**Background**
A consumer brand sells cordless cleaning appliances and has them made under contract. It wants a gift product for families in small homes: a robot vacuum cleaner in the shape of a sports car, with a hand vacuum that lifts out for crumbs and stairs. It works on hard floors indoors, at 5 to 35 °C.

**Goals**
- Rating 14.4 V and 18 W; one hour of floor cleaning per charge.
- At least 0.3 L of dust, emptied without tools.
- Hand vacuum no heavier than 0.8 kg; everything together 2.5 kg at most.
- Travel at 0.2 m/s or more, cross 5 mm door strips and turn round in a 700 mm passage.
- Clean along a wall on at least one side.
- Avoid furniture and stairs. It can also be steered from a chair 5 m away; whatever that takes has its place in the car.
- It need not find its charger.

**Constraints**
- At most 460 mm long, 300 mm wide and 130 mm high, over everything that sticks out.
- It recharges within 5 hours from the brand's existing 24 V, 0.6 A adapter with a 5.5 × 2.1 mm barrel plug.
- It withstands 50 N on nose or tail, and 100 N pressed down on the roof's edge.
- IEC 60335-1 and 60335-2-2 apply. Children must not reach small cells or moving blades without a tool.
- 30,000 a year, at a factory cost of 32 euros or less.
- The maker is a contract manufacturer of small appliances, with moulding, machining, electronics and assembly halls. Its regular suppliers cover sheet metal, castings, wire and turned parts, rubber, foam, textiles, printing, motors, batteries and circuit boards.

## Design

**What the brief loads onto the car**

At 2.5 kg the car weighs 24.5 N. I aim for nearly three quarters of that on the driven wheels; the layout below gives an estimated 72%. The hard cases are a 5 mm strip, a turn in a 700 mm passage, and 100 N on the roof's edge.

**One suction unit, used twice**

1. The hand vacuum is also the robot's fan, dust cup and battery. A separate unit in the car would need a second fan motor, cup and pack, which would strain the 32 euros. A pack left in the car would leave the hand vacuum dead.
2. It lies lengthwise in a bay, cup forward and handle aft. With the cover on, the car is 118 mm high.
3. One hour at 18 W takes 18 Wh, or 1.25 Ah at 14.4 V. Four lithium-ion cells would be lighter, but need cell protection and transport tests. I take twelve nickel-metal hydride cells of 1.5 Ah, 285 g in all. The hand vacuum comes to an estimated 0.64 kg.
4. The clear polycarbonate cup holds 0.33 L. Its spout, 12 × 28 mm inside, plugs into a silicone cuff in the car, and is the nozzle in the hand.
5. A detent at each end holds the unit down. Each is an ABS finger about 12.5 mm wide and 14.5 mm long. The rear one is 1.3 mm thick, at 4.8 N/mm, the front one 1.0 mm, at 2.2 N/mm. A 1 mm bite on a 45° ramp with friction of 0.3 lets go at 8.9 N and 4.1 N, 13 N together. Without hand vacuum and cover the car has 2.2 - 0.64 - 0.13 = 1.43 kg, or 14 N, so at that friction it only just stays on the floor; two fingers of 1.4 mm would hold 22 N and lift it. Upside down, the rear finger has to bear 6 N and the front one 4 N.

**Turning a car that can't steer**

6. Front wheels steered by 20° on a 210 mm wheelbase turn on a radius of 210 / tan 20° = 577 mm, too wide for the passage. The rear wheels are therefore driven separately, and a caster carries the nose. Turning about the rear axle, the bristles sweep a radius of 318 mm, so a full turn takes 636 mm.
7. The front tyres hang nominally 2.5 mm above the floor, so they don't scrub in turns. Three points of support need no springs.

**Getting over a door strip**

8. The caster's 24 mm roller bears 28% of 24.5 N, or 6.9 N. Against a 5 mm edge it needs 6.9 × 9.7 / 7 = 9.6 N of push. With friction of 0.8 the rear tyres grip with 14 N.
9. That push takes 9.6 × 33.5 / 2 = 160 N mm per wheel. The rear wheels' own climb takes 17.6 × 17.6 / 2 = 155 N mm, and friction of at least 0.62.
10. A 2.5 W motor at 5,500 rpm gives 4.3 mN m. Three gear stages at 35:1 would yield 0.12 N m at 80% efficiency, which is too little. Four stages at 71:1 yield 0.24 N m, and 0.27 m/s on 67 mm wheels. The current limit sits at that torque.
11. With the roof load right above the rear axle, one wheel carries about 84 N. At 11.6 mm from the outer bush's centre, this bends the 4 mm steel shaft to about 156 MPa, under half the yield point of drawn bar.
12. The floor mouth is 110 mm wide and 5.5 mm above the floor, with ramps before and behind it.

**Dirt at the wall**

13. One side brush at the front left reaches 72 mm from its axis, about 37 mm beyond the body. A second one would widen the car to about 309 mm, over the limit, and add a drive. The brush's 35:1 gearbox shares output shaft, output gear, pinion and bushes with the wheel drives.

**Seeing, and being steered**

14. A moving bumper would split the nose and need guides and switches. Instead, five ultrasonic transducers sit in silicone sleeves in a fixed nose, and motor current reveals a hit.
15. Five infrared sensors watch for stairs: one ahead of the caster, and one ahead of and one behind each drive wheel. The first leads the trailing roller's contact by 37 mm, which leaves 0.14 s at full speed.
16. An infrared remote control lies in the bonnet under the cover. Radio would cost a module and its approval. Three screws shut its coin cell away.
17. A guard with openings of 4.5 mm at most covers the fan's eye when the cup is off.

**How the pieces are made**

- *Shell, chassis, liner, housings, wheels, gear cases:* moulded ABS. Thermoformed shells would need bosses glued in and every opening trimmed. The body wall is 2.4 mm, the hand vacuum's 2 mm. Moulding asks for draft, rounded wall corners, and slides for side openings.
- *Cover and cup:* moulded polycarbonate. The cover lifts off three magnets.
- *Gears:* moulded acetal compound gears between polyamide pinions and output gears, so the first and last meshes pair unlike plastics.
- *Caster:* acetal fork, polyamide roller.
- *Fan:* glass-filled polyamide impeller with a welded shroud.
- *Seals, cuff, tyres:* pressed silicone, moulded TPE; flat seals are die-cut.
- *Pins, studs and charging discs:* headed from wire. Output shafts are turned and milled; dock contacts are stamped from phosphor bronze.
- *Bought:* motors, pack, bushes, gear pins, sensors, switches, connectors, magnets and screws.

**Wires that are hard to cross**

Sockets on one board with different pin-outs take different plugs. Like leads, such as the two wheels', can still be swapped; a line test must catch that. Guides lead the looms past the bay. The shell has a single eight-core loom, with a loop that lets it be plugged in while the shell is held 150 mm above its place. Four sprung contacts join hand vacuum and car: plus, minus, fan control and battery thermistor. Their arms are drawn as the studs hold them; the forming tool must set them higher to give contact force.

**Assembly and service**

1. Build the three gearboxes; fit caster, drives, mouth, sensors, main board and liner to the chassis.
2. Screw on nose and tail.
3. Fit windows, magnets, charging socket and display to the shell, plug it in, lower it and drive eight screws from below. Lay the remote in its pocket.
4. Fit wheels and side brush.
5. Lay board, fan and switch in one housing half and close the other over them. Insert the pack from below, shut its door, drive the screws, then add guard, gasket and cup.
6. Dock the hand vacuum and lay on the cover.

The pack comes out behind one screw. Cup and filter come out by hand.

**Check against the brief**

- *14.4 V, 18 W:* to be tested; estimated at about 1.25 A.
- *One hour:* to be tested; 1.5 / 1.25 = 1.2 h on a new pack; below 1.25 Ah a worn one falls short and must be replaced.
- *Dust, 0.3 L:* met, 0.33 L, emptied without tools.
- *Hand vacuum, 0.8 kg:* to be tested; estimated 0.64 kg.
- *Whole product, 2.5 kg:* to be tested; estimated 2.2 kg.
- *Size:* met, 411 × 272 × 118 mm with bristles.
- *0.2 m/s:* met, 0.27 m/s.
- *5 mm strip:* to be tested, since it rests on tyre friction; the mouth clears it by only 0.5 mm.
- *700 mm passage:* met, 636 mm, with the rear axle within 32 mm of mid-passage.
- *Wall on one side:* to be tested; the bristles reach 37 mm beyond the left side. The outer 63 mm on the right is neither swept nor sucked.
- *Furniture, stairs, 5 m steering:* to be tested. Thin chair legs may return no echo; if so, the nose needs a touch switch.
- *Charging in 5 h:* met, about 4 h at 0.43 A with 15% loss. The extra socket in the handle charges at 0.07 A and takes about a day.
- *50 N and 100 N:* to be tested.
- *Standards:* open. IEC 60335-1, 22.44, bars shapes that children are likely to treat as toys, and names scale models. Test house and buyer must settle the car's shape before tooling; the rest is to be tested.
- *Children's reach:* met for the cells, behind screws; to be tested for the blades, since the guard is only glued.
- *5 to 35 °C:* to be tested, mainly the pack.
- *32 euros:* not costed; it must be priced for 30,000 a year before release. The shared suction unit, brushed motors, common gears, fixed nose and infrared remote serve it.

Two more weaknesses remain. The detents have little room between too tight and too loose, and the friction is a guess. Above 0.33 they hold more than the car's 14 N, so the other hand must steady it; without that hand the car comes up too, and may drop on a foot. Below about 0.29 the unit may slip loose when the car is upside down. Its play of 0.3 mm toward the nose also shortens the rear bite to 0.7 mm, which leaves 6.2 N for a load of 6 N. It has as much play toward the tail. There the front bite shrinks to 0.7 mm and holds only 2.9 N for a load of 4 N, so the unit may slip loose if the car is turned over with its tail low; and the two fingers together then hold 14.4 N, just more than the car weighs. Stiffer fingers don't cure it: bearing 6 N and 4 N at those bites, they let go at up to 6 × 1.3 / 0.7 + 4 = 15 N. A latch opened at the handle, not in the model yet, must replace them, and lifting and turning over be tried before release. In deep carpet the fixed front tyres touch and drag in turns, but the brief asks for hard floors only.

design.py (build123d, millimetres) builds the pieces and their assembly, and ends with product, the parts list, where each made piece names the folder of its shop programs. Its other words: bodies: what moves as one, the first standing still; joins: how the copies of a body hold; joints: a tree, each at 0 in the pose drawn; couples: gears, screws, belts and cables; followers: pushed along until they touch; rolls: how it runs on the floor; cables: drawn only; order: each copy with the way it comes from, and how far; show: about six seconds of the product at work; along: threaded on before the wire is fixed; bends: pressed aside as the other moves; limbs: a latch, tab or flap that bends as part of its piece; yearly: how many are made in a year; spec: the ratings, loads, sizes and flows of such a product; drives: what moves each axis; tools: tool points with their payload. Part 1 of 4:

FILE: design.py
"""Car-shaped robot vacuum with a lift-out hand vacuum. The nose points to -x, the left side is -y."""

import math
from bisect import bisect
from functools import cache

from build123d import *


SIDES = (-1, 1)
DRAFT, LEAD_IN = 1.0, 0.3
SHUT_OFF = 3.5  # the lean of an edge along which the halves of a mould shut on each other
COVE, ROOT = 0.9, 0.5  # radii in the corner of two walls, and at the root of a rib

# ---- Axles
FRONT_X, REAR_X, AXLE_Z = -105, 105, 33.5
WHEEL_FACE = 116
REAR_D, REAR_W = 67, 17
FRONT_D, FRONT_W = 62, 14  # the front tyres hang above a hard floor, and the bristles pass under the left one

# ---- Skin. Character lines from the sill up: x, y, z, and the bulge of the strip above the line
WALL = 2.4
STATIONS = range(-200, 221, 10)
SILL = [(-200, 117.5, -30, 0), (-100, 117.8, -30, 0), (-70, 117.6, -30, 0), (-45, 113.6, -30, 0), (-10, 114.6, -30, 0), (30, 116.4, -30, 0), (70, 117.8, -30, 0), (145, 117.8, -30, 0), (180, 116.5, -30, 0.6), (220, 112.5, -30, 1.6)]
HIP = [(-200, 116.6, -14, 0), (-175, 116.4, 8, 0), (-150, 116, 34, 0), (-130, 115.8, 52, 0), (-105, 115.6, 62, 0), (-80, 115.4, 55, 0), (-62, 113.4, 42, 0), (-40, 111.4, 38.5, 0.6), (0, 112, 38.5, 0.8), (30, 113.4, 40, 0.8), (50, 114.8, 49, 0.4), (75, 115.6, 66, 0), (105, 115.6, 74, 0), (135, 115.4, 73, 0), (160, 113.6, 69, 0), (190, 108.4, 64, 0), (220, 100.5, 60, 0)]
SHOULDER = [(-200, 114, -2, 3), (-175, 114, 21, 4), (-160, 114, 37, 4.5), (-145, 114, 52, 4.5), (-130, 114, 63.5, 2.8), (-115, 114, 70.5, 1.8), (-100, 114, 72.8, 1.5), (-85, 113.6, 68.5, 1.2), (-70, 111.5, 58.5, 0.8), (-55, 108.5, 55, 0.8), (-25, 107.5, 62, 1.2), (10, 107.6, 69, 1.2), (60, 110, 77, 1.2), (100, 111.4, 81, 1.2), (140, 109.5, 83.5, 1.2), (175, 103.8, 85.5, 0.8), (220, 92, 86, 0.4)]
BELT = [(-200, 64, 32, 0.1), (-180, 65, 45.5, 0.1), (-160, 68, 58, 0.2), (-140, 73.5, 68.5, 0), (-122, 78.5, 73.5, 0), (-105, 83.5, 75, 0.3), (-90, 91.5, 73.5, 0.8), (-76, 98, 70.5, 1), (-55, 100, 74, 1.2), (-20, 99, 80.5, 1.2), (30, 95.5, 87.5, 1.2), (75, 90, 92, 1), (115, 82, 94, 0.5), (165, 72, 94.8, 0), (220, 62, 93, 0)]
RAIL = [(-200, 54.5, 36.5, 0), (-185, 54.5, 44.5, 0), (-168, 55, 55, 0), (-150, 55.5, 65.5, 0), (-112, 57, 82.5, 0), (-70, 57.6, 96, 0), (-20, 57.4, 107, 0), (45, 56.4, 113, 0), (105, 55, 111, 0), (160, 52.8, 105.3, 0), (220, 49.5, 96.5, 0)]
LEDGE = [(-200, 53.7, 33.5, 0.3), (-185, 53.7, 40, 0.3), (-168, 54.2, 49.3, 0.6), (-150, 54.7, 59.5, 1), (-112, 56.2, 77, 1), (-70, 56.8, 90.5, 1), (-20, 56.6, 101.5, 1), (45, 55.4, 107.5, 1), (100, 53, 105, 1), (140, 49.5, 97.5, 0.6), (170, 48, 94, 0.8), (220, 47.5, 92.5, 1)]
LINES = (SILL, HIP, SHOULDER, BELT, RAIL, LEDGE)
# Plan of the nose at two heights: z, x on the centre line, then the bumper's corner, middle and end
NOSE = [(0, -193.5, (-189, 55), (-170.5, 94), (-141, 123)), (125, -185.5, (-180, 53), (-152, 86), (-127, 121))]
TAIL_X, TAIL_CORNER = 212.5, (203.5, 122)
SILL_Z = 11
UNDERSIDE = [(-210, 14), (-140, 13), (-62, SILL_Z), (151, SILL_Z), (197, 21), (216, 36)]
FASCIA_Z, FASCIA_RISE = 35.7, 0.19  # the bumper's seam on the centre line, and how it climbs toward the arch
FRONT_ARCH = [(-145, 5), (-141.5, 30), (-138.5, 47), (-130.5, 58.5), (-118, 66), (-101, 69), (-85, 64.5), (-74.5, 53), (-66, 28), (-61, 5)]
REAR_ARCH = [(62.6, 5), (63.5, 24), (64.7, 42), (68, 58), (78, 68), (103, 72), (128, 71.5)], [(128, 71.5), (136.5, 57), (144, 31), (152, 5)]
WINDOW = [[(-140, 67.5), (-112, 64.5), (-60, 65), (0, 64), (70, 62.5), (130, 62.5), (160, 63)], [(160, 63), (169, 69.5)],
          [(169, 69.5), (117, 80.5), (54, 92), (-3, 97.5), (-45, 99), (-80, 99)], [(-80, 99), (-91, 90.5), (-106, 83), (-124, 77.5), (-135, 75.5)], [(-135, 75.5), (-140, 67.5)]]

# ---- Top cover: x, height on the centre line, height of the edge
COVER_WALL, COVER_HALF = 2.4, 60
COVER_NOSE = [(-196, 38, 35.5), (-176, 51.5, 49), (-156, 64, 61)]
COVER_DOME = [COVER_NOSE[-1], (-116, 85.5, 80), (-70, 100.5, 95), (-20, 112, 106), (45, 118, 112), (100, 115.5, 109), (140, 108.5, 101), (172, 99.5, 92.5), (190, 93, 86)]
COVER_DECK = [(140, 100.4, 98.4), (180, 99.4, 97.4), (220, 98.2, 96.2)]
COVER_PLAN = [[(-183.5, 53), (-112, 55.8), (-60, 56.4), (0, 56), (60, 54.6), (105, 52.4), (145, 49.2), (175, 47.8), (208.5, 47.2)]]
COVER_FRONT, COVER_REAR = -188, 210.5
COVER_LINES = [(-157.7, 0.2), (169.5, 17), (174, 17)]  # grooves across it: x on the centre line, and how far their ends sweep forward

# ---- Details of the shell
DOOR_SEAM = [(63, 93), (59.5, 79), (52, 57), (35, 37), (-61, 37)]
SILL_VENTS, SILL_VENT = (-48, -25, -2, 21), [(0, 8), (-3, 27), (7, 24), (21, 8)]
HEADLAMP = [(-180, 62), (-169, 63.5), (-154, 83), (-135, 106), (-140, 109.5), (-147, 105.5), (-165, 84)]
WINDOW_SEAT, WINDOW_LEDGE, WINDOW_PROUD = 1.2, 3, 0.3
WINDOW_GATE, GATE_POST, WINDOW_FOOT = (-70, 93.8), 2, 68  # a post on the window's underside takes the gate, and hangs free in the shell's opening
WINDOW_SEAM, LOUVRES, LOUVRE_PITCH, LOUVRE_RISE = 63.5, (86, 106, 126, 146), 20, 1.6
BAY_FRONT, BAY_REAR, BAY_HALF, BAY_LIP = -68, 141, 47.8, 76
NOTCH_REAR, NOTCH_HALF = 176, 21
BAY = [(BAY_FRONT, BAY_HALF), (BAY_REAR, BAY_HALF), (BAY_REAR, NOTCH_HALF), (NOTCH_REAR, NOTCH_HALF)]
DECK_STEPS, DECK_HALF = [(NOTCH_REAR - 1, 92), (151, 88.5), (146, 85)], 44.5  # rear edge and level of each step
MAGNETS = [(-167.5, 0, 47.5), (160, -36, 90), (160, 36, 90)]  # x, y and top face
MAGNET_D, MAGNET_H, DISC_H = 6, 3, 1
DIGIT_X, DIGIT, LAMP_H = 188, (16, 10, 7), 6.4
LAMPS, RECEIVER = [(191.5, y) for y in (-38, -26.5, -15, 15, 26.5)], (186, 41)
RECEIVER_BODY, FUNNEL = (7, 5, 4.4), (9.8, 2.4, 52)  # the square funnel over each lamp: width, depth and lean
DISPLAY_Z, DISPLAY_BOARD, DISPLAY_SCREWS = 85.2, (179.5, 204, -45, 45), [(199.5, -32), (199.5, 34)]
WING_SOCKET, WING_SPOT, WING_HOLE, WING_FACE = (195, 70, 92.5), 10.5, 6.2, 91.5  # the body of a 5.5 x 2.1 plug lands on the spot face, with its barrel 8.5 deep in the socket
WING_BODY, WING_LENGTH, WING_EARS, WING_EAR, WING_EAR_Z = 8, 12, 17, 1.5, 84
WING_SCREWS = [(WING_SOCKET[0], WING_SOCKET[1] + s * WING_EARS / 2) for s in SIDES]
THUMB_NOTCH = (-196, -184.5, -17, 17)  # under the cover's front edge
KEYPAD = Plane((-114.5, 0, 77.5), x_dir=(math.cos(math.radians(23)), 0, math.sin(math.radians(23))), z_dir=(-math.sin(math.radians(23)), 0, math.cos(math.radians(23))))
KEYPAD_D, FACE_D, KEY_D, KEYPAD_HOLE = 72, 65, 9, 63.4
REMOTE_RIM, REMOTE_BACK, REMOTE_LEAN, REMOTE_FLOOR, REMOTE_PLAY = -2.2, -12.7, 26, 1.5, 0.35  # the keypad is a remote control
FINGER_SCOOP = (23, 32, -8)  # behind the remote: how far, how wide and how deep
KEYS = [(10, 0), (-12.5, 0), *((u, s * v) for s in SIDES for u, v in ((-1.2, 11), (5.5, 23.2), (-8.5, 22.2), (-19.5, 16)))]
KEYPAD_SCREWS = [(-23.5, 0), (18.5, -14), (18.5, 14)]
KEYPAD_BACK, CELL_AT, CELL = -5.4, (-2, 0), (20, 3.2)
# Sensor ports: centre of the face, the way that it looks, and how wide its scoop opens
PORTS = [((-190.8, 0, 28), 180, 20), *(((-174.5, s * 73.5, 29), 180, 33) for s in SIDES), *(((-158, s * 100.5, 32), 180 - s * 44, 46) for s in SIDES)]
SONAR_D, SONAR_H, SLEEVE_D, SLEEVE_H, PORT_SEAT, SCOOP = 10, 7, 12, 4.5, 3, 14
GRILLE = (-48, 48, 17, 32.5)
TAIL_DISCS, TAIL_DISC_D, TAIL_WALL = [(s * 13.5, 49.5) for s in SIDES], 15, 2.6
TAIL_RECESSES = [[(42, 53), (40, 72), (57, 75), (81, 64)], [(86, 64), (90, 79), (99, 47)], [(44, 48), (82, 59.5), (95, 43), (50, 37)]]

# ---- Chassis
FLOOR_Z, FLOOR = 12, 2
DECK = FLOOR_Z + FLOOR
RAMP = [(153, FLOOR_Z), (204, 24)]
CHASSIS_PLAN = [(-189, 0), (-184.5, 54), (-167, 90), (-150, 109.5), (175, 109.5), (202, 102.5), (205, 50)]
FRONT_WELL = [(-142.4, 8), (-140.5, 26), (-137.8, 44), (-130, 57.5), (-117, 65.5), (-102, 67.5), (-86, 64), (-75, 53), (-66.5, 28), (-62, 8)]
REAR_WELL = [(63, 8), (64.8, 27), (67, 45), (72, 60), (86, 69), (105, 71.5), (126, 70), (137, 56), (144.5, 31), (151, 8)]
FRONT_WELL_Y, REAR_WELL_Y = 100, 97
TOWERS = [(-150, 46, 46, 57.5), (-40, 61, 86, 98.5), (70, 60, 94, 108), (193, 86, 76, 86.3)]  # x, y, where the shell's boss stands on it, and the end of its hole
TOWER_BORE = 6.6
PILOT, CLEAR, BOSS = 2.3, 3.2, 6.2  # for 2.9 thread-forming screws
SMALL_PILOT, SMALL_CLEAR, SMALL_BOSS = 1.75, 2.4, 4.8  # for 2.2 thread-forming screws
FASCIA_TABS, FASCIA_TAB_Z, TAB_W = [(-176, s * 32) for s in SIDES], 22, 20
TAIL_TABS, TAIL_TAB_Z = [(195, s * 45) for s in SIDES], 37
NOSE_STOPS, TAIL_STOP = (18, 45), (205.75, 56)  # ribs that take a knock: the fascia is pushed against its own while it is screwed on
BOARD = 1.6
MAIN_Z, MAIN_BOARD = 34, (-139, -76, -34, 86)
BUZZER, SOUND_SLOTS = (-104, 0), (-4, 0, 4)  # it hangs under the main board, over slots in the floor
MAIN_SCREWS = [(x, y) for x in (-134, -80) for y in (-30, 82)]
# Cliff sensors: one ahead of the caster, and one ahead of and one behind each drive wheel, in its track. x, y, the height of the ear, and the way that it points
CLIFF_Y = 103
CLIFFS = [(-178, 0, 20, 90), *((x, s * CLIFF_Y, z, 0) for x, z in ((-50, 20), (163, 24)) for s in SIDES)]
RIM_H, RIBS_Y, GUIDES = 5, 45, [(15, s * y) for s in SIDES for y in (65.5, 82.5)]
# Sockets of the main board: x, y, direction of the row, poles. Only sockets with one pin-out take the same plug
SOCKETS = {"left wheel": (-80.5, -18, 90, 5), "left cliff": (-80.5, -6, 90, 3), "left tail cliff": (-80.5, 4, 90, 3), "right tail cliff": (-80.5, 17, 90, 3), "dock": (-80.5, 30, 90, 4), "display": (-80.5, 46, 90, 8),
           "right wheel": (-80.5, 71, 90, 5), "right cliff": (-93, 81.5, 0, 3), "front cliff": (-134.5, 22, 90, 3),
           "sonar 1": (-134.5, 32, 90, 2), "sonar 2": (-134.5, -12, 90, 2), "sonar 3": (-134.5, 62, 90, 2), "sonar 4": (-134.5, -20, 90, 2), "sonar 5": (-134.5, 72, 90, 2)}
KEYED_SOCKETS = {"switch": (-104, 81.5, 0, 3, "XH", "Switch plug"), "tail discs": (-80.5, 60, 90, 2, "XH", "Charger plug"), "brush": (-108, -29.5, 0, 2, "ZH", "Brush plug")}  # also the series and the piece
JST = {"PH": (2, 3.9, 4.5, 8, 2), "XH": (2.5, 4.9, 5.75, 9.8, 3), "ZH": (1.5, 3, 3.5, 5.6, 1)}  # pitch, length beyond the pins, width, height with the plug in, amperes
SOCKET_H = JST["PH"][3]
POWER_PITCH, POWER_H, POWER_W, POWER_HOLE = 3.96, 16.5, 8.5, 1.7  # JST VH, with its plug in
CLIFF, CLIFF_EAR = (8, 14), 12
MAIN_SWITCH, SWITCH_BODY = (-12, 96), (13.5, 8.5)
CASTER_X, CASTER_TRAIL, CASTER_ROOF, CASTER_ROOM, CASTER_STEM, CASTER_TOP = -148, 7, 29, 21, 6, 38
ROLLER_D, ROLLER_W, TREAD_W, ROLLER_PIN, FORK_HALF = 24, 12, 10.8, 3, 8.9  # climbs a strip of 6 mm
FORK_R, FORK_Z = 16, ROLLER_D + 1
BRUSH, BRUSH_R, BRUSH_ANGLE, BRUSH_CHAIN, BRUSH_LID_Z = (-127, -82.5), 72, 6, 35, 26.2
BRUSH_WELL = [(14, FLOOR_Z), (7.5, 20.5)]  # the hub turns in a hollow of the floor: radius and height
TUFTS, TUFT_D, STRANDS, TUFT_SPREAD = 4, 3, 11, 9
TUFT_MOUTH, TUFT_DIP, TUFT_GRIP, TUFT_DRILL = (11.2, 9), 40, 6.5, 7.4  # each tuft leaves the hub at this radius and height, aimed at the floor
HUB_R, HUB_FLOOR, HUB_SINK, ARM_D = 4.2, 1.4, 1.8, 5.2
STUB_D, STUB_TIP, STUB_SEAT, STUB_LENGTH, STUB_GRIP = 4, 3, 101.9, 10.3, 9

# ---- Air way from the floor into the hand vacuum
INLET_X, INLET = -51, (17, 33)
MOUTH, MOUTH_Z, MOUTH_SCREWS = 110, 5.5, [(-29, s * 53.5) for s in SIDES]
SKIDS, SKID, SKID_RUN = range(-45, 46, 18), 1.4, 10  # ramps that lift the mouth over a strip or a rug's edge
SCRAPER = (1, 110, 9.7)
NECK_WALL, NECK_TOP, CUFF_ROOM = 1.5, 22, 4
CUFF = [(DECK, 1.3, 3.3), (NECK_TOP, 1.3, 3.2), (24.5, 1.3, 2.3), (28.3, 3, 3.6)]  # height, and how far its inside and outside lie from the inlet's outline
LINER_Z, LINER_WALL, LINER_SHELF = 19, 1.8, 68
LINER_SCREWS = [(x, s * 38) for x in (-12, 100) for s in SIDES]
EXHAUST = [(x, x + 3) for x in range(100, 125, 6)]
GUIDE_PLAY, SIDE_GUIDES, END_GUIDES = 0.3, (0, 110), 25  # ribs in the liner that place the hand vacuum
DETENT_W, DETENT_BITE, DETENT_GAP, NICHE = 13, 1, 0.6, (3.5, 9)
DOCK = (41, 50, 59, 68)  # the four contacts: plus, minus, fan and thermistor
LEAF, LEAF_W, LEAF_TIP, LEAF_SCREW, LEAF_RISE = 0.2, 6, 2.5, 20, 7.8
LEAF_KNEE, LEAF_ARM, LEAF_NECK, LEAF_HEEL, LEAF_TAIL, LEAF_BEND = 15, 17.5, 24, 25.3, (3, 4), 0.6

# ---- Gearing, module 0.5: wheels 71:1, side brush 35:1
MODULE, PINION, WHEEL_GEAR, BRUSH_GEAR, OUTPUT_GEAR, SHIFT, BACKLASH = 0.5, 14, 39, 46, 46, 0.3, 0.1
WHEEL_TRAIN, BRUSH_TRAIN = (OUTPUT_GEAR, *[WHEEL_GEAR] * 3), (OUTPUT_GEAR, *[BRUSH_GEAR] * 2)  # from the output to the motor
FACE_W, LEVEL, OUTPUT_Z = 3, 3.5, 12.6
CASE_R, CASE_WALL, CASE_FLOOR, CASE_H, NOSE_TOP, NOSE_D = 13, 1.6, 1.8, 16.5, 24.7, 10
LID_TOP = CASE_H + CASE_FLOOR
PIN_D, PIN_L, PIN_GRIP, PIN_FLOOR, PIN_ROOM = 2, 16, 5.8, 0.95, 0.55  # the seats take ISO 2338 pins of 15.5 to 16.5
SPIGOT = (1.2, 1.5, 0.05)  # the lid's lip inside the case's rim: wall, depth and play
SPIGOT_STEP = 5  # as far as this past the output's axis, the lip stops short of the output gear's teeth
SHAFT_D, SHAFT_START, SHAFT_END, SHAFT_EDGE, FLAT_FROM, FLAT, COLLAR_D = 4, 0.5, 34.5, 0.3, 24.8, 1.5, 5.4
BUSH_D, BUSH_H, BUSH_Z, END_PLAY = 7, 4, 19.7, 0.18
JOURNAL_D, JOURNAL_END, SMALL_BUSH_D = 3, BUSH_H + END_PLAY, 6  # the shaft's inner end, whose shoulder keeps the small bush in its seat
DRIVE_Y, LUG, LUG_OUT, LUG_Z = 74.2, 2.4, 20, 11.5
MOTOR_D, MOTOR_SCREWS, WHEEL_MOTOR_L, BRUSH_MOTOR_L, MOTOR_SHAFT, MOTOR_FLAT = 24.4, 17, 30.8, 18.4, 2, 0.35
MOTOR_TAP = 3.8
TAP_D, TAP_PITCH, TAP_DEPTH, DRILL_D, DRILL_DEPTH, KNURL = 2, 0.4, 7.5, 1.6, 9.5, (13.3, 19.3)

# ---- Hand vacuum: x, height of its back on the centre line, and the crown of it
VAC_FRONT, VAC_REAR, VAC_HALF, VAC_Z, VAC_WALL = -66, 137, 45.5, 24, 2
VAC_LEDGE = (138.5, 32.6, 35.2)  # across the rear face: how far it reaches, its underside and its top
VAC_BACK = [(-80, 107, 9), (-20, 107, 9), (25, 107.5, 9), (50, 107, 9), (62, 104, 8), (72, 95, 6), (81, 81, 4), (90, 69.5, 2.5), (100, 65.2, 2), (115, 64.5, 2), (150, 64.5, 2)]  # 20 to 25 under the handle
HANDLE = [(30, 93, 4, 24, 10), (55, 98, 4, 21, 11), (80, 100.3, 0, 15, 10.3), (105, 99.9, -4, 13, 10), (128, 96.3, -13, 13, 9.8), (147, 90.7, -22, 13, 10), (160, 85, -28, 12.5, 10), (166, 81.7, -30, 10.5, 8.8), (169, 80, -30, 7.5, 7)]  # x, z, slope, half width, half height
CRADLE = [(-70, 65), (24, 76)]
BULKHEAD = 24
FAN_Z, FAN_D, FAN_EYE, VANES, VANE_Z = 62, 56, 24, 7, (5.4, 12.4)
EYE_R, GUARD_D, GUARD_T, GUARD_SPOKES, GUARD_RING, GUARD_LUG = FAN_EYE / 2 + 1.9, 38, 1.6, 5, (7.4, 8.8), 0.5
FAN_MOTOR_X, FAN_MOTOR, RING_D, RING_H = 41.3, (27.7, 32.6), 32, 7
VAC_VENTS, VAC_VENT_ROWS, VAC_VENT_LEAN = (33.5, 40, 46.5, 53), [(33, 58), (61, 85)], 0.045
VAC_SCREWS = [(47, 93, -24, -41), (82, 65, 24, 43), (129.8, 39, 24, 43), (108, 99.7, -2, -11.2), (138, 93.7, -2, -11.2)]  # x, z, the y at which tube and boss meet, and the end of the hole
LOW_SCREW, LOW_WELL = (29, 28.8), 4.6
BATTERY, BATTERY_PLAY = (76.5, 124, -38.75, 38.75, 26.3, 57.3), 0.5  # twelve 2/3 A cells, upright in three staggered rows, with tabs, insulators and sleeve
PAD_X, PAD = 111, (20, 24, 6)  # foam, squeezed by 1 between the pack and the housing's back
DOOR_FRONT, DOOR_CORNER, DOOR_HALF, DOOR_NECK, DOOR_TOP, DOOR_GAP = 73.9, 125.5, 40.9, 33.7, 31.7, 0.3
DOOR_SEAT, DOOR_SCREW, DOOR_TONGUES = 134.6, (21, 29.7), (-18, 18)
CHARGE_BOARD, CHARGE_Z, STUD_D, STUD_HEAD = (34, 76, -36, 36), 28.6, 3, 0.8
STUD_RIBS = [(34, 37.1), *((x + 3.9, x + 5.1) for x in DOCK[:-1]), (71.8, 73)]  # ribs that keep the live studs off a table
VAC_SOCKETS = {"switch": (73, 20, 90, 3), "socket": (73, 28, 90, 2)}  # unlike, so that they can't be swapped; these and the fan's plug stand in the open while the right half is off
POWER_SOCKETS = {"battery": (49, -20, 90, 3), "fan": (51, 26, 0, 2)}  # the pack's plug lies flat and faces the battery door's opening
VAC_SWITCH_Z = 51.5
CUP_WALL, CUP_REAR, CUP_FRONT, CUP_HALF, CUP_Z, CATCH_Z = 1.8, 20, -60.5, 42.2, 26.6, 63
CUP_STOP, CUP_PLATE, CUP_PADS = -63.6, 1.8, (-48, 12)
NOZZLE, NOZZLE_WALL, NOZZLE_Z, NOZZLE_SLANT = (12, 28), 1.5, 17.3, 15  # the cup's spout, whose mouth lies flat on the work when the nose is held down
CUP_BACK = [(-65, 70, 4), (-55, 81, 6), (-38, 92, 8), (-15, 101.5, 9), (20, 106.5, 9), (30, 107, 9)]
FILTER_R, FILTER_L, FILTER_TAPER = 23, 42, 4
FLAP_X, FLAP_TOP, FLAP_HOLE, FLAP_PEGS = -42, 47, 3, [(s * 8, 43) for s in SIDES]
FLAP, FLAP_Z, FLAP_ROOT, STAKE = (31, 18, 0.5), 39, 40.5, (4.6, 0.8)


# ---- Tools for drawing
def along(rows, x):
    """A row's numbers at x, on a fair curve through the rows."""
    k = min(max(bisect([r[0] for r in rows], x) - 1, 0), len(rows) - 2)

    def rate(i, j):
        a, b, c = rows[min(max(i - 1, 0), len(rows) - 3):][:3]
        left, right = (b[j] - a[j]) / (b[0] - a[0]), (c[j] - b[j]) / (c[0] - b[0])
        return left + (right - left) * (2 * rows[i][0] - a[0] - b[0]) / (c[0] - a[0])

    h = rows[k + 1][0] - rows[k][0]
    t = (x - rows[k][0]) / h
    return [(1 + 2 * t) * (1 - t) ** 2 * rows[k][j] + t * (1 - t) ** 2 * h * rate(k, j) + t * t * (3 - 2 * t) * rows[k + 1][j] + t * t * (t - 1) * h * rate(k + 1, j) for j in range(1, len(rows[0]))]


def slope(angle):
    return math.tan(math.radians(angle))


def polar(r, angle, centre=(0, 0)):
    return centre[0] + r * math.cos(math.radians(angle)), centre[1] + r * math.sin(math.radians(angle))


def both(half):
    """A symmetric outline from its half at +y."""
    return [*half, *((x, -y) for x, y in reversed(half) if y)]


def grown(points, by):
    """A polygon with each side moved outward."""
    turn = math.copysign(1, sum(a[0] * b[1] - a[1] * b[0] for a, b in zip(points, points[1:] + points[:1])))
    ways = [(Vector(*b) - Vector(*a)).normalized() for a, b in zip(points, points[1:] + points[:1])]
    out = [Vector(w.Y, -w.X) * turn for w in ways]
    return [tuple(Vector(*p) + (m + n) * (by / (1 + m.dot(n))))[:2] for p, m, n in zip(points, out[-1:] + out, out)]


def outline(points, r=0):
    """A polygon's face, with round corners."""
    face = Face(Wire.make_polygon([Vector(*p) for p in points]))
    return face.fillet_2d(r, face.vertices()) if r else face


def eased(points):
    """A polygon's face. A corner with a third number is rounded by that radius."""
    face = outline([p[:2] for p in points])
    for x, y, r in (p for p in points if len(p) > 2):
        face = face.fillet_2d(r, [face.vertices().sort_by_distance((x, y, 0))[0]])
    return face


def rooted(half, z0, z1, draft, r=ROOT):
    """The section of a rib that stands on a wall at z0 and reaches z1. Its foot is sunk in the wall."""
    side = [(half + r + 0.1, z0 - 0.5), (half + r + 0.1, z0 - 0.02), (half, z0 - 0.02, r), (half - (z1 - z0) * slope(draft), z1)]
    return eased([*side, *((-u, *rest) for u, *rest in reversed(side))])


def edges_at(shape, z):
    """The edges that lie level at z."""
    return [e for e in shape.edges() if all(abs((e @ t).Z - z) < 0.001 for t in (0, 0.3, 1))]


def rounded_at(solid, z, r):
    return solid.fillet(r, edges_at(solid, z))


def creases(shape):
    """The edges in which two faces meet at an angle."""
    normals = {}
    for face in shape.faces():
        for edge in face.edges():
            normals.setdefault(edge, []).append(face.normal_at(edge @ 0.5))
    return [edge for edge, (first, *others) in normals.items() if others and first.get_angle(others[0]) > 30]


def junctions(shape, *bodies):
    """The creases of a shape in which it meets the surface of every one of these bodies."""
    skins = [body.shell() for body in bodies]
    return [e for e in creases(shape) if all(s.distance_to(e @ t) < 0.01 for t in (0.5, 0.1, 0.9) for s in skins)]


def curved(runs):
    """A face bounded by runs of points: a spline through each, closed by a line."""
    edges = [Edge.make_spline([Vector(*p) for p in run]) if len(run) > 2 else Edge.make_line(*run) for run in runs]
    return Face(Wire(edges + ([Edge.make_line(runs[-1][-1], runs[0][0])] if runs[-1][-1] != runs[0][0] else [])))


def prism(face, z0, z1, draft=0.0):
    """The face at z0, drawn to z1 and narrowing by the draft."""
    face = outline(face) if isinstance(face, list) else face
    face, up = face if face.normal_at().Z > 0 else -face, Vector(0, 0, abs(z1 - z0))
    solid = Solid.extrude_taper(face, up, draft) if draft else Solid.extrude(face, up)
    return Pos(0, 0, z0) * (solid if solid.center().Z * (z1 - z0) > 0 else solid.mirror(Plane.XY))


def oblong(x0, x1, y0, y1, r=0):
    return outline([(x0, y0), (x1, y0), (x1, y1), (x0, y1)], r)


def slab(x0, x1, y0, y1, z0, z1, draft=0.0, r=0):
    return prism(oblong(x0, x1, y0, y1, r), z0, z1, draft)


def peg(at, d, z0, z1, draft=0.0):
    """A round boss or core pin from its root at z0 to its tip at z1, d across at the tip."""
    base = Plane((*at, z0), x_dir=(1, 0, 0), z_dir=(0, 0, z1 - z0))
    return Solid.make_cone(d / 2 + abs(z1 - z0) * slope(draft), d / 2, abs(z1 - z0), base) if draft else Solid.make_cylinder(d / 2, abs(z1 - z0), base)


def pilot(at, d, z0, z1):
    """A drafted hole for a thread-forming screw, from its mouth at z0, where it is a little over d across."""
    return peg(at, d + 0.1 - 2 * abs(z1 - z0) * slope(0.55), z0, z1, 0.55)


def lead_in(at, d, z, way):
    """The chamfer of a bore whose mouth is at z and opens along way (1 or -1)."""
    return Solid.make_cone(d / 2 - 0.1, d / 2 + LEAD_IN + 0.1, LEAD_IN + 0.2, Plane((*at, z - way * (LEAD_IN + 0.1)), x_dir=(1, 0, 0), z_dir=(0, 0, way)))


def turned(points):
    """A solid of revolution about z from (radius, z) points, which may name their corner's radius."""
    return Solid.revolve(Plane.XZ * eased(points), 360, Axis.Z)


def across(face, y0, y1, draft=0.0):
    """A side view (x, z) drawn from y0 to y1."""
    return Plane.XZ * prism(face, -y0, -y1, draft)


def lengthwise(face, x0, x1, draft=0.0):
    """An end view (y, z) drawn from x0 to x1."""
    return Plane.YZ * prism(face, x0, x1, draft)


def pair(*shapes):
    """Shapes and their mirror images on the other side."""
    return [*shapes, *(s.mirror(Plane.XZ) for s in shapes)]


def bow(a, middle, b):
    return Edge.make_bezier(a, middle * 2 - (a + b) / 2, b)


# ---- The skin
def strip(k, x, s):
    """The point at x on the strip above character line k, at s from 0 to 1 across it."""
    y, z, bulge = along(LINES[k], x)
    a = Vector(x, y, z)
    b = Vector(x, *along(LINES[k + 1], x)[:2]) if k + 1 < len(LINES) else Vector(x, -y, z)
    way = (b - a).normalized()
    return a + (b - a) * s + Vector(0, way.Z, -way.Y) * (4 * s * (1 - s) * bulge)


def sunk(places, x, depth):
    """The point at x that lies depth under one strip, or under the crease of two."""
    start = x
    for _ in range(4 if depth else 1):
        normals = [(strip(k, start, s + 0.01) - strip(k, start, s - 0.01)).cross(strip(k, start + 1, s) - strip(k, start - 1, s)).normalized() for k, s in places]
        point = strip(places[0][0], start, places[0][1]) - (normals[0] + normals[-1]) * (depth / (1 + normals[0].dot(normals[-1])))
        start += x - point.X
    return Vector(x, point.Y, point.Z)


@cache
def skin(depth):
    """The body from sill to sill, depth under its surface, before nose, tail and arches are cut."""
    wires, flip = [], lambda p: Vector(p.X, -p.Y, p.Z)
    for x in STATIONS:
        knots = [sunk([(k, 0)] + [(k - 1, 1)] * (k > 0), x, depth) for k in range(len(LINES))]
        middles = [(knots[k] + knots[k + 1]) / 2 if line is RAIL else sunk([(k, 0.5)], x, depth) for k, line in enumerate(LINES)]
        knots, middles = knots + [flip(p) for p in knots[::-1]], middles + [flip(p) for p in middles[-2::-1]]
        wires.append(Wire([*(bow(a, m, b) for a, m, b in zip(knots, middles, knots[1:])), Edge.make_line(knots[-1], knots[0])]))
    return Solid.make_loft(wires)


@cache
def plan(depth, tail):
    """The body's plan: the nose set back by depth, the tail by tail."""
    wires = []
    for z, x, corner, middle, end in NOSE:
        front = [Vector(*p, z) for p in grown(both([(x, 0), corner, middle, end, (0, end[1])]), -depth)]
        rear = [Vector(px - tail - (z - AXLE_Z) * slope(DRAFT), py, z) for px, py in both([(TAIL_X, 0), TAIL_CORNER])]
        wires.append(Wire([bow(front[-1], front[0], front[1]), bow(*front[1:4]), Edge.make_line(front[3], rear[1]), bow(rear[1], rear[0], rear[2]), Edge.make_line(rear[2], front[-3]), bow(*front[-3:])]))
    return Solid.make_loft(wires, ruled=True)


def dish(k, d, z, depth):
    """A hollow on the keypad's axis, k along its face, d across at its floor z, and enlarged by depth. Its sides lean as the remote's do."""
    r = d / 2 + depth * slope(45 - REMOTE_LEAN / 2)
    return KEYPAD * Pos(k, 0, 0) * turned([(0, z - depth), (r, z - depth, WALL / 2 + depth), (r + (8 - z + depth) * slope(REMOTE_LEAN), 8), (0, 8)])


REMOTE_FOOT = KEYPAD_D / 2 - (REMOTE_RIM - REMOTE_BACK) * slope(REMOTE_LEAN)


def line_edges(shape, line, depth):
    """The two edges that follow a character line, depth under the surface."""
    k = LINES.index(line)
    x, y, z = sunk([(k, 0), (k - 1, 1)], 0, depth)
    return [min(shape.edges(), key=lambda e: e.distance_to((x, s * y, z))) for s in SIDES]


def pocket_rims(shape, depth):
    """The edges in which pockets meet the deck between the rails."""
    deck = min(shape.faces(), key=lambda f: f.distance_to((MAGNETS[0][0], 0, deck_z(*MAGNETS[0][:2]) - depth)))
    return [e for wire in deck.inner_wires() for e in wire.edges()]


@cache
def hull(depth):
    """The shell filled solid, depth under its surface, with the pockets that its wall follows."""
    with BuildPart() as part:
        add(skin(depth))
        if depth == WALL:
            fillet(line_edges(part.part, RAIL, depth), WALL / 2)
        add(plan(depth, -20 if depth else 0), mode=Mode.INTERSECT)
        lip = BAY_LIP + (WALL - depth) / 2 if depth else BAY_LIP - 4
        add(prism(outline(grown(both(BAY), depth + 0.5), 4), 120, lip, 0.7), mode=Mode.SUBTRACT)
        add(dish(0, 2 * (REMOTE_FOOT + REMOTE_PLAY), REMOTE_BACK, depth), mode=Mode.SUBTRACT)
        add(dish(*FINGER_SCOOP, depth), mode=Mode.SUBTRACT)
        if depth == WALL:
            fillet(pocket_rims(part.part, depth), WALL / 2)
        add([slab(BAY_REAR - 6, x + depth + 0.2, -DECK_HALF - depth, DECK_HALF + depth, 112, z - depth, DRAFT) for x, z in DECK_STEPS], mode=Mode.SUBTRACT)
        add([peg((x, y), 10 + 2 * depth, z + 14, z - 0.5 - depth, 8) for x, y, z in MAGNETS], mode=Mode.SUBTRACT)
    return part.part


def arches(size=1.0):
    """The side views of the two wheel arches, enlarged about their axles."""
    about = lambda runs, x: [[(x + (px - x) * size, AXLE_Z + (pz - AXLE_Z) * size) for px, pz in run] for run in runs]
    return [curved(about([FRONT_ARCH], FRONT_X)), curved(about(REAR_ARCH, REAR_X))]


def seam_z(x):
    return FASCIA_Z + (x - NOSE[0][1]) * FASCIA_RISE


def bumper_room(gap=0.0):
    """All that lies under the bumper's seam."""
    return across([(-215, -40), (-125, -40), (-125, seam_z(-125) + gap), (-215, seam_z(-215) + gap)], -135, 135)


def under_sill(gap=0.0):
    return across([(x, z + gap) for x, z in UNDERSIDE] + [(UNDERSIDE[-1][0], -40), (UNDERSIDE[0][0], -40)], -135, 135)


def window_plan(inset=0.0):
    if not inset:
        return curved(WINDOW)
    edges = curved(WINDOW).outer_wire().offset_2d(-inset, kind=Kind.INTERSECTION).edges()
    return Face(Wire([e if e.geom_type == GeomType.LINE else Edge.make_spline([e @ (k / 16) for k in range(17)]) for e in edges]))


def band(points, width):
    """A narrow stripe along an open line of points."""
    return outline(grown(points, width / 2)[1:-1] + [points[-1]] + grown(points, -width / 2)[-2:0:-1] + [points[0]])


def engraved(shapes, depth):
    """What of these shapes lies within depth of the body's surface, on both sides."""
    return pair(*(s for shape in shapes for s in shape.cut(skin(depth)).solids()))


def door_seam():
    return across(band(DOOR_SEAM, 1.2), 93.5, 125)


def sill_vents():
    return [across([(x + dx, z) for dx, z in SILL_VENT], 105, 125) for x in SILL_VENTS]


def deck_z(x, y):
    """The height of the skin between the rails."""
    return strip(LINES.index(LEDGE), x, 0.5 - y / (2 * along(LEDGE, x)[0])).Z


def lamp_funnel(at, length, width):
    top = deck_z(*at) + 0.8
    return Pos(*at) * slab(-length / 2, length / 2, -width / 2, width / 2, top, top - FUNNEL[1], FUNNEL[2])


def make_body_shell():
    bosses = [(x, s * y, z, end) for x, y, z, end in TOWERS for s in SIDES]
    with BuildPart() as room:
        add(hull(WALL))
        add([peg((x, y), BOSS, z + 24, z, 0.5) for x, y, z, _ in bosses], mode=Mode.SUBTRACT)  # screw bosses
        add([peg(at, SMALL_BOSS, 98, DISPLAY_Z + BOARD, DRAFT) for at in DISPLAY_SCREWS], mode=Mode.SUBTRACT)
        add([peg((x, y), MAGNET_D + 3.6, z, z - MAGNET_H - 1.4, DRAFT) for x, y, z in MAGNETS], mode=Mode.SUBTRACT)
        add([peg(WING_SOCKET[:2], WING_SPOT + 2.4, 98, WING_FACE - 2, DRAFT), *(peg(at, SMALL_BOSS, 98, WING_EAR_Z, DRAFT) for at in WING_SCREWS)], mode=Mode.SUBTRACT)
        add(pair(slab(TAIL_STOP[0] - 9, TAIL_STOP[0], TAIL_STOP[1] - 0.9, TAIL_STOP[1] + 0.9, 98, 85, DRAFT)), mode=Mode.SUBTRACT)
    with BuildPart() as lips:
        add(pair(*(across(face, 112.5, 120) for face in arches(1.075))))
        add(slab(-150, 165, -117.9, 117.9, 0, 80, 0.7), mode=Mode.INTERSECT)
        add(plan(0.3, 0), mode=Mode.INTERSECT)
    with BuildPart() as part:
        add([hull(0), lips.part])
        add(room.part, mode=Mode.SUBTRACT)
        add([under_sill(), bumper_room()], mode=Mode.SUBTRACT)
        add(pair(*(across(face, 104, 130) for face in arches())), mode=Mode.SUBTRACT)
        # Window seats and openings, door seams, sill vents and headlamps
        add(engraved([prism(window_plan(), 55, 120)], WINDOW_SEAT), mode=Mode.SUBTRACT)
        add(pair(*prism(window_plan(WINDOW_LEDGE), 55, 120).cut(skin(WALL + 0.4)).solids()), mode=Mode.SUBTRACT)
        add(engraved([door_seam(), prism(outline(HEADLAMP, 1.5), 35, 80)], 0.5), mode=Mode.SUBTRACT)
        add(engraved(sill_vents(), WINDOW_SEAT), mode=Mode.SUBTRACT)
        add(slab(*THUMB_NOTCH, 30, 50, r=1.5).cut(skin(0.8)), mode=Mode.SUBTRACT)
        # Magnets, display, lamps, receiver and charge socket
        add([peg((x, y), MAGNET_D + 0.1, z + 1, z - MAGNET_H) for x, y, z in MAGNETS], mode=Mode.SUBTRACT)
        add(slab(DIGIT_X - DIGIT[0] / 2 - 0.3, DIGIT_X + DIGIT[0] / 2 + 0.3, -DIGIT[1] / 2 - 0.3, DIGIT[1] / 2 + 0.3, 90, 99), mode=Mode.SUBTRACT)
        add([lamp_funnel(at, FUNNEL[0], FUNNEL[0]) for at in LAMPS] + [lamp_funnel(RECEIVER, FUNNEL[0] + 2.2, FUNNEL[0] + 0.2)], mode=Mode.SUBTRACT)
        add([peg(at, 3.4, 88, 96) for at in LAMPS] + [Pos(*RECEIVER) * slab(*(s * (size / 2 + 0.3) for size in RECEIVER_BODY[:2] for s in SIDES), 88, 96)], mode=Mode.SUBTRACT)
        add([peg(WING_SOCKET[:2], *bore) for bore in ((WING_BODY + 0.2, WING_EAR_Z, WING_FACE + 0.05), (WING_HOLE, WING_EAR_Z, 98), (WING_SPOT, WING_SOCKET[2], 98))], mode=Mode.SUBTRACT)
        add([peg(at, SMALL_PILOT, WING_EAR_Z - 1, WING_EAR_Z + 5.6) for at in WING_SCREWS], mode=Mode.SUBTRACT)
        add([pilot((x, y), PILOT, z - 1, end) for x, y, z, end in bosses], mode=Mode.SUBTRACT)
        add([peg(at, SMALL_PILOT, DISPLAY_Z, DISPLAY_Z + 7) for at in DISPLAY_SCREWS], mode=Mode.SUBTRACT)
        fillet(line_edges(part.part, LEDGE, 0), WALL / 2)  # the corners of the step that the cover lies in
    return part.part


def glazing(depth, x0, x1, rise=0.0):
    """The window's strip of the body from x0 to x1, depth under the surface, rising toward the rear."""
    wires = []
    for k in range(4):
        x = x0 + (x1 - x0) * k / 3
        a, m, b = (sunk([(LINES.index(BELT), s)], x, depth - rise * k / 3) for s in (-0.15, 0.4, 0.95))
        a2, b2 = (sunk([(LINES.index(BELT), s)], x, 0.6) for s in (-0.15, 0.95))
        wires.append(Wire([bow(a, m, b), Edge.make_line(b, b2), bow(b2, sunk([(LINES.index(BELT), 0.4)], x, 0.6), a2), Edge.make_line(a2, a)]))
    return Solid.make_loft(wires)


@cache
def make_right_window():
    with BuildPart() as part:
        add(prism(window_plan(0.25), 55, 120))
        add(skin(-WINDOW_PROUD), mode=Mode.INTERSECT)
        add([s for x in LOUVRES for s in (glazing(-WINDOW_PROUD - 0.25, x, x + LOUVRE_PITCH - 1.2, LOUVRE_RISE) & prism(window_plan(0.9), 55, 120)).solids()])
        add(skin(WINDOW_SEAT - 0.05), mode=Mode.SUBTRACT)
        add(slab(WINDOW_SEAM - 0.6, WINDOW_SEAM + 0.6, 55, 105, 80, 120).cut(skin(0.1)), mode=Mode.SUBTRACT)
        add(peg(WINDOW_GATE, GATE_POST, 80, WINDOW_FOOT, DRAFT) & skin(WINDOW_SEAT / 2))
    return part.part


def make_left_window():
    with BuildPart() as part:
        add(make_right_window())
        mirror(about=Plane.XZ, mode=Mode.REPLACE)
    return part.part


@cache
def canopy(depth):
    """The top cover filled solid, depth under its surface."""
    def loft_of(rows, xs, joint=None):
        wires = []
        for x in xs:
            top, edge = along(rows, x)
            tilt = joint if x == COVER_DOME[0][0] else (along(rows, x + 1)[0] - along(rows, x - 1)[0]) / 2
            drop = depth * math.hypot(1, tilt)
            a, m, b = Vector(x, -COVER_HALF, edge - drop), Vector(x, 0, top - drop), Vector(x, COVER_HALF, edge - drop)
            wires.append(Wire([bow(a, m, b), *Wire.make_polygon([b, (x, COVER_HALF, 20), (x, -COVER_HALF, 20), a], close=False).edges()]))
        return Solid.make_loft(wires)

    steps = lambda rows, n: [rows[0][0] + (rows[-1][0] - rows[0][0]) * k / n for k in range(n + 1)]
    with BuildPart() as part:
        add([loft_of(COVER_NOSE, steps(COVER_NOSE, 4), 0.6), loft_of(COVER_DOME, steps(COVER_DOME, 20), 0.6)])
        add(loft_of(COVER_DECK, steps(COVER_DECK, 2)) & slab(130, 230, -COVER_HALF + 2, COVER_HALF - 2, 25, 120))
    return part.part


def cover_plan():
    side = COVER_PLAN[0]
    other = [(x, -y) for x, y in reversed(side)]
    return curved([side, [side[-1], (COVER_REAR, 0), other[0]], other, [other[-1], (COVER_FRONT, 0), side[0]]])

def make_top_cover():
    with BuildPart() as room:
        add(canopy(COVER_WALL))
        add([peg((x, y), 8.6, z + 14, z + 0.05, 2) for x, y, z in MAGNETS], mode=Mode.SUBTRACT)  # feet that find the magnets' wells
    with BuildPart() as part:
        add(prism(cover_plan(), 30, 125))
        add(canopy(0), mode=Mode.INTERSECT)
        add(room.part, mode=Mode.SUBTRACT)
        add([prism(curved([[(x - bend, -60), (x, 0), (x - bend, 60)], [(x - bend, 60), (x - bend + 1.2, 60)], [(x - bend + 1.2, 60), (x + 1.2, 0), (x - bend + 1.2, -60)]]), 50, 110).cut(canopy(0.4)) for x, bend in COVER_LINES], mode=Mode.SUBTRACT)
        add([Pos(x, y, z) * turned([(0, -1), (MAGNET_D / 2 + 0.05, -1), (MAGNET_D / 2 + 0.05, DISC_H), (2.4, DISC_H), (2.3, 6.4), (0, 6.4)]) for x, y, z in MAGNETS], mode=Mode.SUBTRACT)
    return part.part


def port_plane(at, way):
    return Plane(at, x_dir=(0, 0, 1), z_dir=(*polar(1, way), 0))


def port_bore(at, way, flare):
    r = SLEEVE_D / 2
    return port_plane(at, way) * turned([(0, -9), (r, -9), (r, 0), (r + 0.4, 0), (r + 0.4 + SCOOP * slope(flare), SCOOP), (0, SCOOP)])


def tab(at, z, to):
    """A lug that lies on a post of the chassis and reaches to the wall at x = to."""
    x, y = at
    back = x + math.copysign(4.5, x - to)
    lean = abs(to - x) * slope(0.6)
    return lengthwise(oblong(y - TAB_W / 2, y + TAB_W / 2, z - lean + 0.02, z + 2 + lean - 0.02), to, back, 0.6)


def make_nose_fascia():
    r = SLEEVE_D / 2 + 1.7
    with BuildPart() as room:
        add(plan(WALL, -6))
        for at, way, flare in PORTS:
            foot = [(r + 6, 0.5), (r + 6, 6)] if way != 180 else [(r + 0.1, -2), (r + 0.1 + (SCOOP + 2) * slope(flare), SCOOP)]
            add(port_plane(at, way) * turned([(0, -PORT_SEAT), (r, -PORT_SEAT), *foot, (0, foot[-1][1])]), mode=Mode.SUBTRACT)
        for lug in (tab(at, FASCIA_TAB_Z, -192) for at in FASCIA_TABS):  # lugs
            add(lug, mode=Mode.SUBTRACT)
            fillet(junctions(room.part, lug, plan(WALL, -6)), COVE)
    with BuildPart() as part:
        add(plan(0, 0))
        add(bumper_room(-0.1), mode=Mode.INTERSECT)
        add(slab(-210, -130, -117.4, 117.4, 0, 60, DRAFT), mode=Mode.INTERSECT)
        add([room.part, under_sill()], mode=Mode.SUBTRACT)
        add(pair(across(arches()[0], 104, 130)), mode=Mode.SUBTRACT)
        add(lengthwise(oblong(*GRILLE, 2), -200, -180).cut(plan(0.6, 0)), mode=Mode.SUBTRACT)
        add([port_bore(*port) for port in PORTS], mode=Mode.SUBTRACT)
        add([peg(at, CLEAR, FASCIA_TAB_Z - 1, FASCIA_TAB_Z + 3) for at in FASCIA_TABS], mode=Mode.SUBTRACT)
    return part.part


def tail_x(y, z, depth=0.0):
    """Where the tail panel's outer face lies."""
    return TAIL_X - 1 - depth - (TAIL_X - TAIL_CORNER[0]) * (y / TAIL_CORNER[1]) ** 2 - (z - AXLE_Z) * slope(DRAFT)


def make_tail_panel():
    with BuildPart() as room:
        add(plan(1, 1 + TAIL_WALL))
        add([tab(at, TAIL_TAB_Z, 212) for at in TAIL_TABS], mode=Mode.SUBTRACT)  # lugs and seats
        add([Plane.YZ * peg(at, 8, 212, tail_x(*at) - 7, DRAFT) for at in TAIL_DISCS], mode=Mode.SUBTRACT)
    with BuildPart() as part:
        add(slab(185, 215, -120, 120, 29, 110))
        add(plan(0, 1), mode=Mode.INTERSECT)
        add(skin(WALL + 0.25), mode=Mode.INTERSECT)
        add(room.part, mode=Mode.SUBTRACT)
        recesses = [*pair(*(lengthwise(outline(p, 1.2), 195, 215) for p in TAIL_RECESSES)), lengthwise(outline([(-34, 73), (34, 73), (39, 85), (-39, 85)], 1.5), 195, 215)]
        add([r.cut(plan(1, 2.3)) for r in recesses], mode=Mode.SUBTRACT)
        add([Plane.YZ * peg(at, d, 215, tail_x(*at) - deep) for at in TAIL_DISCS for d, deep in ((TAIL_DISC_D + 0.3, 0.8), (3.95, 8))], mode=Mode.SUBTRACT)
        add([peg(at, CLEAR, TAIL_TAB_Z - 1, TAIL_TAB_Z + 3) for at in TAIL_TABS], mode=Mode.SUBTRACT)
    return part.part


# ---- Wheels, drawn about z with the outer face at z = 0
TYRE, LIP, BARREL, WEB_Z, SPOKES, STRETCH = 3.8, 1.1, 1.6, -7, 5, 0.7


def rim(d, width):
    """Barrel with its lip, a dished web, five twin spokes and the hub."""
    r = d / 2 - TYRE
    lean = width * slope(0.6)
    with BuildPart() as spokes:
        for k in range(SPOKES):
            for s in SIDES:
                root, tip = Vector(3, s * 1.1), Vector(*polar(r - 0.8, s * 9.5))
                ray = Plane(root, x_dir=tip - root)
                add(Rot(0, 0, 360 / SPOKES * k) * (ray * lengthwise(rooted(1.34, WEB_Z, 0, 1.5), 0, (tip - root).length)))
        add(turned([(0, -10), (r, -10), (r, -0.3), (r * 0.6, -1), (5, -3), (0, -3)]), mode=Mode.INTERSECT)
    with BuildPart() as part:
        add(turned([(0, -2.6), (4.6, -2.6), (5.2, WEB_Z, COVE), (r - BARREL - 0.6, WEB_Z, COVE), (r - BARREL + 0.2, -0.6), (r - BARREL + 0.8, 0), (r + LIP, 0), (r + LIP, -1.2), (r, -1.2), (r - lean, -width), (r - BARREL, -width),
                    (r - BARREL - 0.3, WEB_Z - BARREL, COVE), (4.6, WEB_Z - BARREL, COVE), (4.3, -width + 0.2), (0, -width + 0.2)]))
        add(spokes.part)
    return part.part


def flat_bore(z0, z1, play):
    """The hole that takes the output shaft's two flats."""
    return peg((0, 0), SHAFT_D + play, z0, z1) & slab(-FLAT - play / 2, FLAT + play / 2, -3, 3, z0, z1)


def make_rear_rim():
    seat = DRIVE_Y + SHAFT_END - WHEEL_FACE
    with BuildPart() as part:
        add(rim(REAR_D, REAR_W))
        add([flat_bore(-REAR_W, seat, 0.06), lead_in((0, 0), SHAFT_D + 0.06, 0.2 - REAR_W, -1), peg((0, 0), 2.3, seat - 1, 0), peg((0, 0), 5, 0, seat + 2, DRAFT)], mode=Mode.SUBTRACT)
    return part.part


def make_front_rim():
    with BuildPart() as part:
        add(rim(FRONT_D, FRONT_W))
        add([peg((0, 0), STUB_D + 0.18, -FRONT_W, -3, 0.55), peg((0, 0), 7, 0, STUB_SEAT + STUB_LENGTH - WHEEL_FACE - 0.25)], mode=Mode.SUBTRACT)
    return part.part


def tyre(d, width):
    """Its bore is over 2% under the rim's size."""
    r, seat, middle = d / 2, d / 2 - TYRE - STRETCH, -width / 2
    with BuildPart() as part:
        add(turned([(seat, -1.2), (seat + LIP, -1.2), (seat + LIP, -0.1), (r - 0.5, -0.1), (r, -0.8), (r, -width + 0.8), (r - 0.5, -width), (seat - width * slope(0.6), -width)]))
        for start, end, turn in ((1, middle + 1, 0), (-width - 1, middle - 1, 4.5)):
            add([Rot(0, 0, turn + 9 * k) * slab(r - 0.9, r + 2, -0.9, 0.9, start, end) for k in range(40)], mode=Mode.SUBTRACT)
    return part.part


def make_rear_tyre():
    return tyre(REAR_D, REAR_W)


def make_front_tyre():
    return tyre(FRONT_D, FRONT_W)


# ---- Side brush, drawn about its axis with the floor at z = 0
BRUSH_TOP = BRUSH_LID_Z + LID_TOP  # where the gear case's floor lies
BRUSH_SEAT, HUB_TOP = BRUSH_TOP - SHAFT_END, BRUSH_TOP - NOSE_TOP - 0.8  # the hub squeezes the felt washer by a fifth


HUB_Z = BRUSH_SEAT - HUB_FLOOR - HUB_SINK  # its underside; the screw's head is sunk in it
HUB_WAIST = TUFT_MOUTH[1] + (TUFT_MOUTH[0] - HUB_R) * slope(TUFT_DIP)


def dipping(r, z, dip):
    """A plane at radius r that looks outward and down."""
    out, down = polar(1, dip)
    return Plane((r, 0, z), x_dir=(0, 1, 0), z_dir=(out, 0, -down))


def tuft_socket(d, start, end):
    """A cylinder along a tuft, measured from its socket's mouth."""
    return dipping(*TUFT_MOUTH, TUFT_DIP) * peg((0, 0), d, start, end)


def brush_hub_blank():
    with BuildPart() as part:
        add(turned([(0, HUB_Z), (HUB_R - 1, HUB_Z), (HUB_R - 0.1, HUB_Z + 1), (HUB_R, HUB_WAIST), (HUB_R - 0.1, HUB_TOP), (0, HUB_TOP)]))
        add([Rot(0, 0, 360 / TUFTS * k) * (tuft_socket(ARM_D, -12, 0) & slab(2, 20, -5, 5, 0, HUB_TOP - 0.3)) for k in range(TUFTS)])
        add([Rot(0, 0, BRUSH_CHAIN - BRUSH_ANGLE) * flat_bore(BRUSH_SEAT, HUB_TOP + 1, 0.06), lead_in((0, 0), SHAFT_D + 0.06, HUB_TOP, 1)], mode=Mode.SUBTRACT)
        add([peg((0, 0), 2.3, 0, BRUSH_SEAT + 1), peg((0, 0), 4.4, HUB_Z - 1, HUB_Z + HUB_SINK, DRAFT)], mode=Mode.SUBTRACT)
    return part.part


def make_brush_hub():
    socket = dipping(*TUFT_MOUTH, TUFT_DIP) * turned([(0, -TUFT_DRILL), (TUFT_D / 2, -TUFT_GRIP), (TUFT_D / 2, 1), (0, 1)])
    with BuildPart() as part:
        add(brush_hub_blank())
        add([Rot(0, 0, 360 / TUFTS * k) * socket for k in range(TUFTS)], mode=Mode.SUBTRACT)
    return part.part


def make_tuft():
    oval = lambda plane, w, h: Wire([Edge.make_ellipse(w, h, plane)])
    bend = [(15, 6.1, 33, 1.6, 1.25), (19.5, 3.6, 23, 2.1, 1.1), (25, 1.8, 12, 3.1, 0.85), (32, 1.1, 0, 4.6, 0.7)]  # radius, height, dip, half width, half height
    with BuildPart() as part:
        add(tuft_socket(TUFT_D - 0.05, -TUFT_GRIP, 0.5))
        add(Solid.make_loft([oval(dipping(*TUFT_MOUTH, TUFT_DIP).offset(0.2), 1.4, 1.35), *(oval(dipping(*row[:3]), *row[3:]) for row in bend)], ruled=True))
        for k in range(STRANDS):
            angle, reach = TUFT_SPREAD * (2 * k / (STRANDS - 1) - 1), BRUSH_R - k % 3 * 0.7
            across_at = lambda r, w, z, h: Rot(0, 0, angle * (0.7 + 0.3 * (r - 30) / (BRUSH_R - 30))) * Wire.make_polygon([(r, -w, z - h), (r, w, z - h), (r, w, z + h), (r, -w, z + h)])
            add(Solid.make_loft([across_at(30.5, 0.27, 1.15, 0.3), across_at(reach, 0.85, 0.42 + k % 2 * 0.3, 0.4)], ruled=True))
    return part.part


# ---- Chassis and what it carries
def floor_z(x):
    (x0, z0), (x1, z1) = RAMP
    return z0 + max(x - x0, 0) * (z1 - z0) / (x1 - x0)


def under_floor(lift):
    """All that lies under the chassis' underside, raised by lift."""
    return across([(-220, -40), (230, -40), (230, floor_z(230) + lift), (RAMP[0][0], FLOOR_Z + lift), (-220, FLOOR_Z + lift)], -135, 135)


def wells(wall):
    """The rooms of the four wheels, enlarged by wall."""
    rooms = []
    for side_view, y in ((FRONT_WELL, FRONT_WELL_Y), (REAR_WELL, REAR_WELL_Y)):
        inner_face = lengthwise([(y - wall, 0), (160, 0), (160, 90), (y - wall + 90 * slope(0.6), 90)], -160, 170)
        room = (across(curved([grown(side_view, wall)]), 80, 150) & inner_face).solid()
        rooms.append(room.fillet(COVE + wall, room.faces().sort_by(Axis.Y)[0].edges().sort_by(Axis.Z)[-1:]))
    return pair(*rooms)


def caster_room(wall):
    return rounded_at(peg((CASTER_X, 0), 2 * (CASTER_ROOM + wall), 8, CASTER_ROOF + wall, 2), CASTER_ROOF + wall, COVE + wall)


def brush_well(wall):
    (r0, z0), (r1, z1) = BRUSH_WELL
    return Pos(*BRUSH) * turned([(0, z0 - 1), (r0 + 1.3 * wall + (r0 - r1) / (z1 - z0), z0 - 1), (r1 + wall / 2, z1 + wall), (0, z1 + wall)])


def tower_bores(wall):
    return [peg((x, s * y), TOWER_BORE + 1.7 * wall, 8, z - FLOOR + wall, 0.6) for x, y, z, _ in TOWERS for s in SIDES]


def axes(train):
    """Where the axes of a gear train lie, from the output to the motor."""
    return [sum(MODULE * (teeth + PINION) / 2 for teeth in train[:k]) for k in range(len(train) + 1)]


def drive_plane(side):
    return Plane((REAR_X, side * DRIVE_Y, AXLE_Z), x_dir=(1, 0, 0), z_dir=(0, side, 0))


BRUSH_PLANE = Plane((*BRUSH, BRUSH_TOP), x_dir=(*polar(1, BRUSH_CHAIN), 0), z_dir=(0, 0, -1))
LUGS = (-LUG_OUT, axes(WHEEL_TRAIN)[-1] + LUG_OUT)
LID_SCREWS, BRUSH_LID_SCREWS = [(11, 16.2), (44, 16.2), (27, -16.2)], [(14, -16.2), (38, 16.2)]
BRUSH_EARS = [(-2, -19), (24, 19), (34, -19)]
LUG_SCREWS = [(REAR_X + x, s * (DRIVE_Y + LUG_Z)) for s in SIDES for x in LUGS]
BRUSH_SCREWS = [tuple(BRUSH_PLANE.from_local_coords((*at, 0)))[:2] for at in BRUSH_EARS]
CLIFF_PLACES = [Pos(x, y, z) * Rot(0, 0, way - 90) for x, y, z, way in CLIFFS]
CLIFF_SCREWS = [(*polar(CLIFF_EAR, way, (x, y)), z) for x, y, z, way in CLIFFS]


def inlet(wall=0.0):
    return oblong(INLET_X - INLET[0] / 2 - wall, INLET_X + INLET[0] / 2 + wall, -INLET[1] / 2 - wall, INLET[1] / 2 + wall, 1.5 + wall)


def on_deck(edges):
    """The edges in which something stands on the chassis' floor."""
    return [e for e in edges if all(abs((e @ t).Z - floor_z((e @ t).X) - FLOOR) < 0.001 for t in (0, 0.3, 1)) and e.distance_to((RAMP[0][0], 0, DECK)) > 1]


def pillar_plan(z):
    """The outline at z of the pillar that backs a front axle, rooted in the wall of the wheel's well."""
    return Pos(FRONT_X, FRONT_WELL_Y - FLOOR + z * slope(0.6), z) * Rot(0, 0, 180) * rooted(3.8 - (z - FLOOR_Z - 1) * slope(0.6), 0, 8.1, 0, COVE).outer_wire()
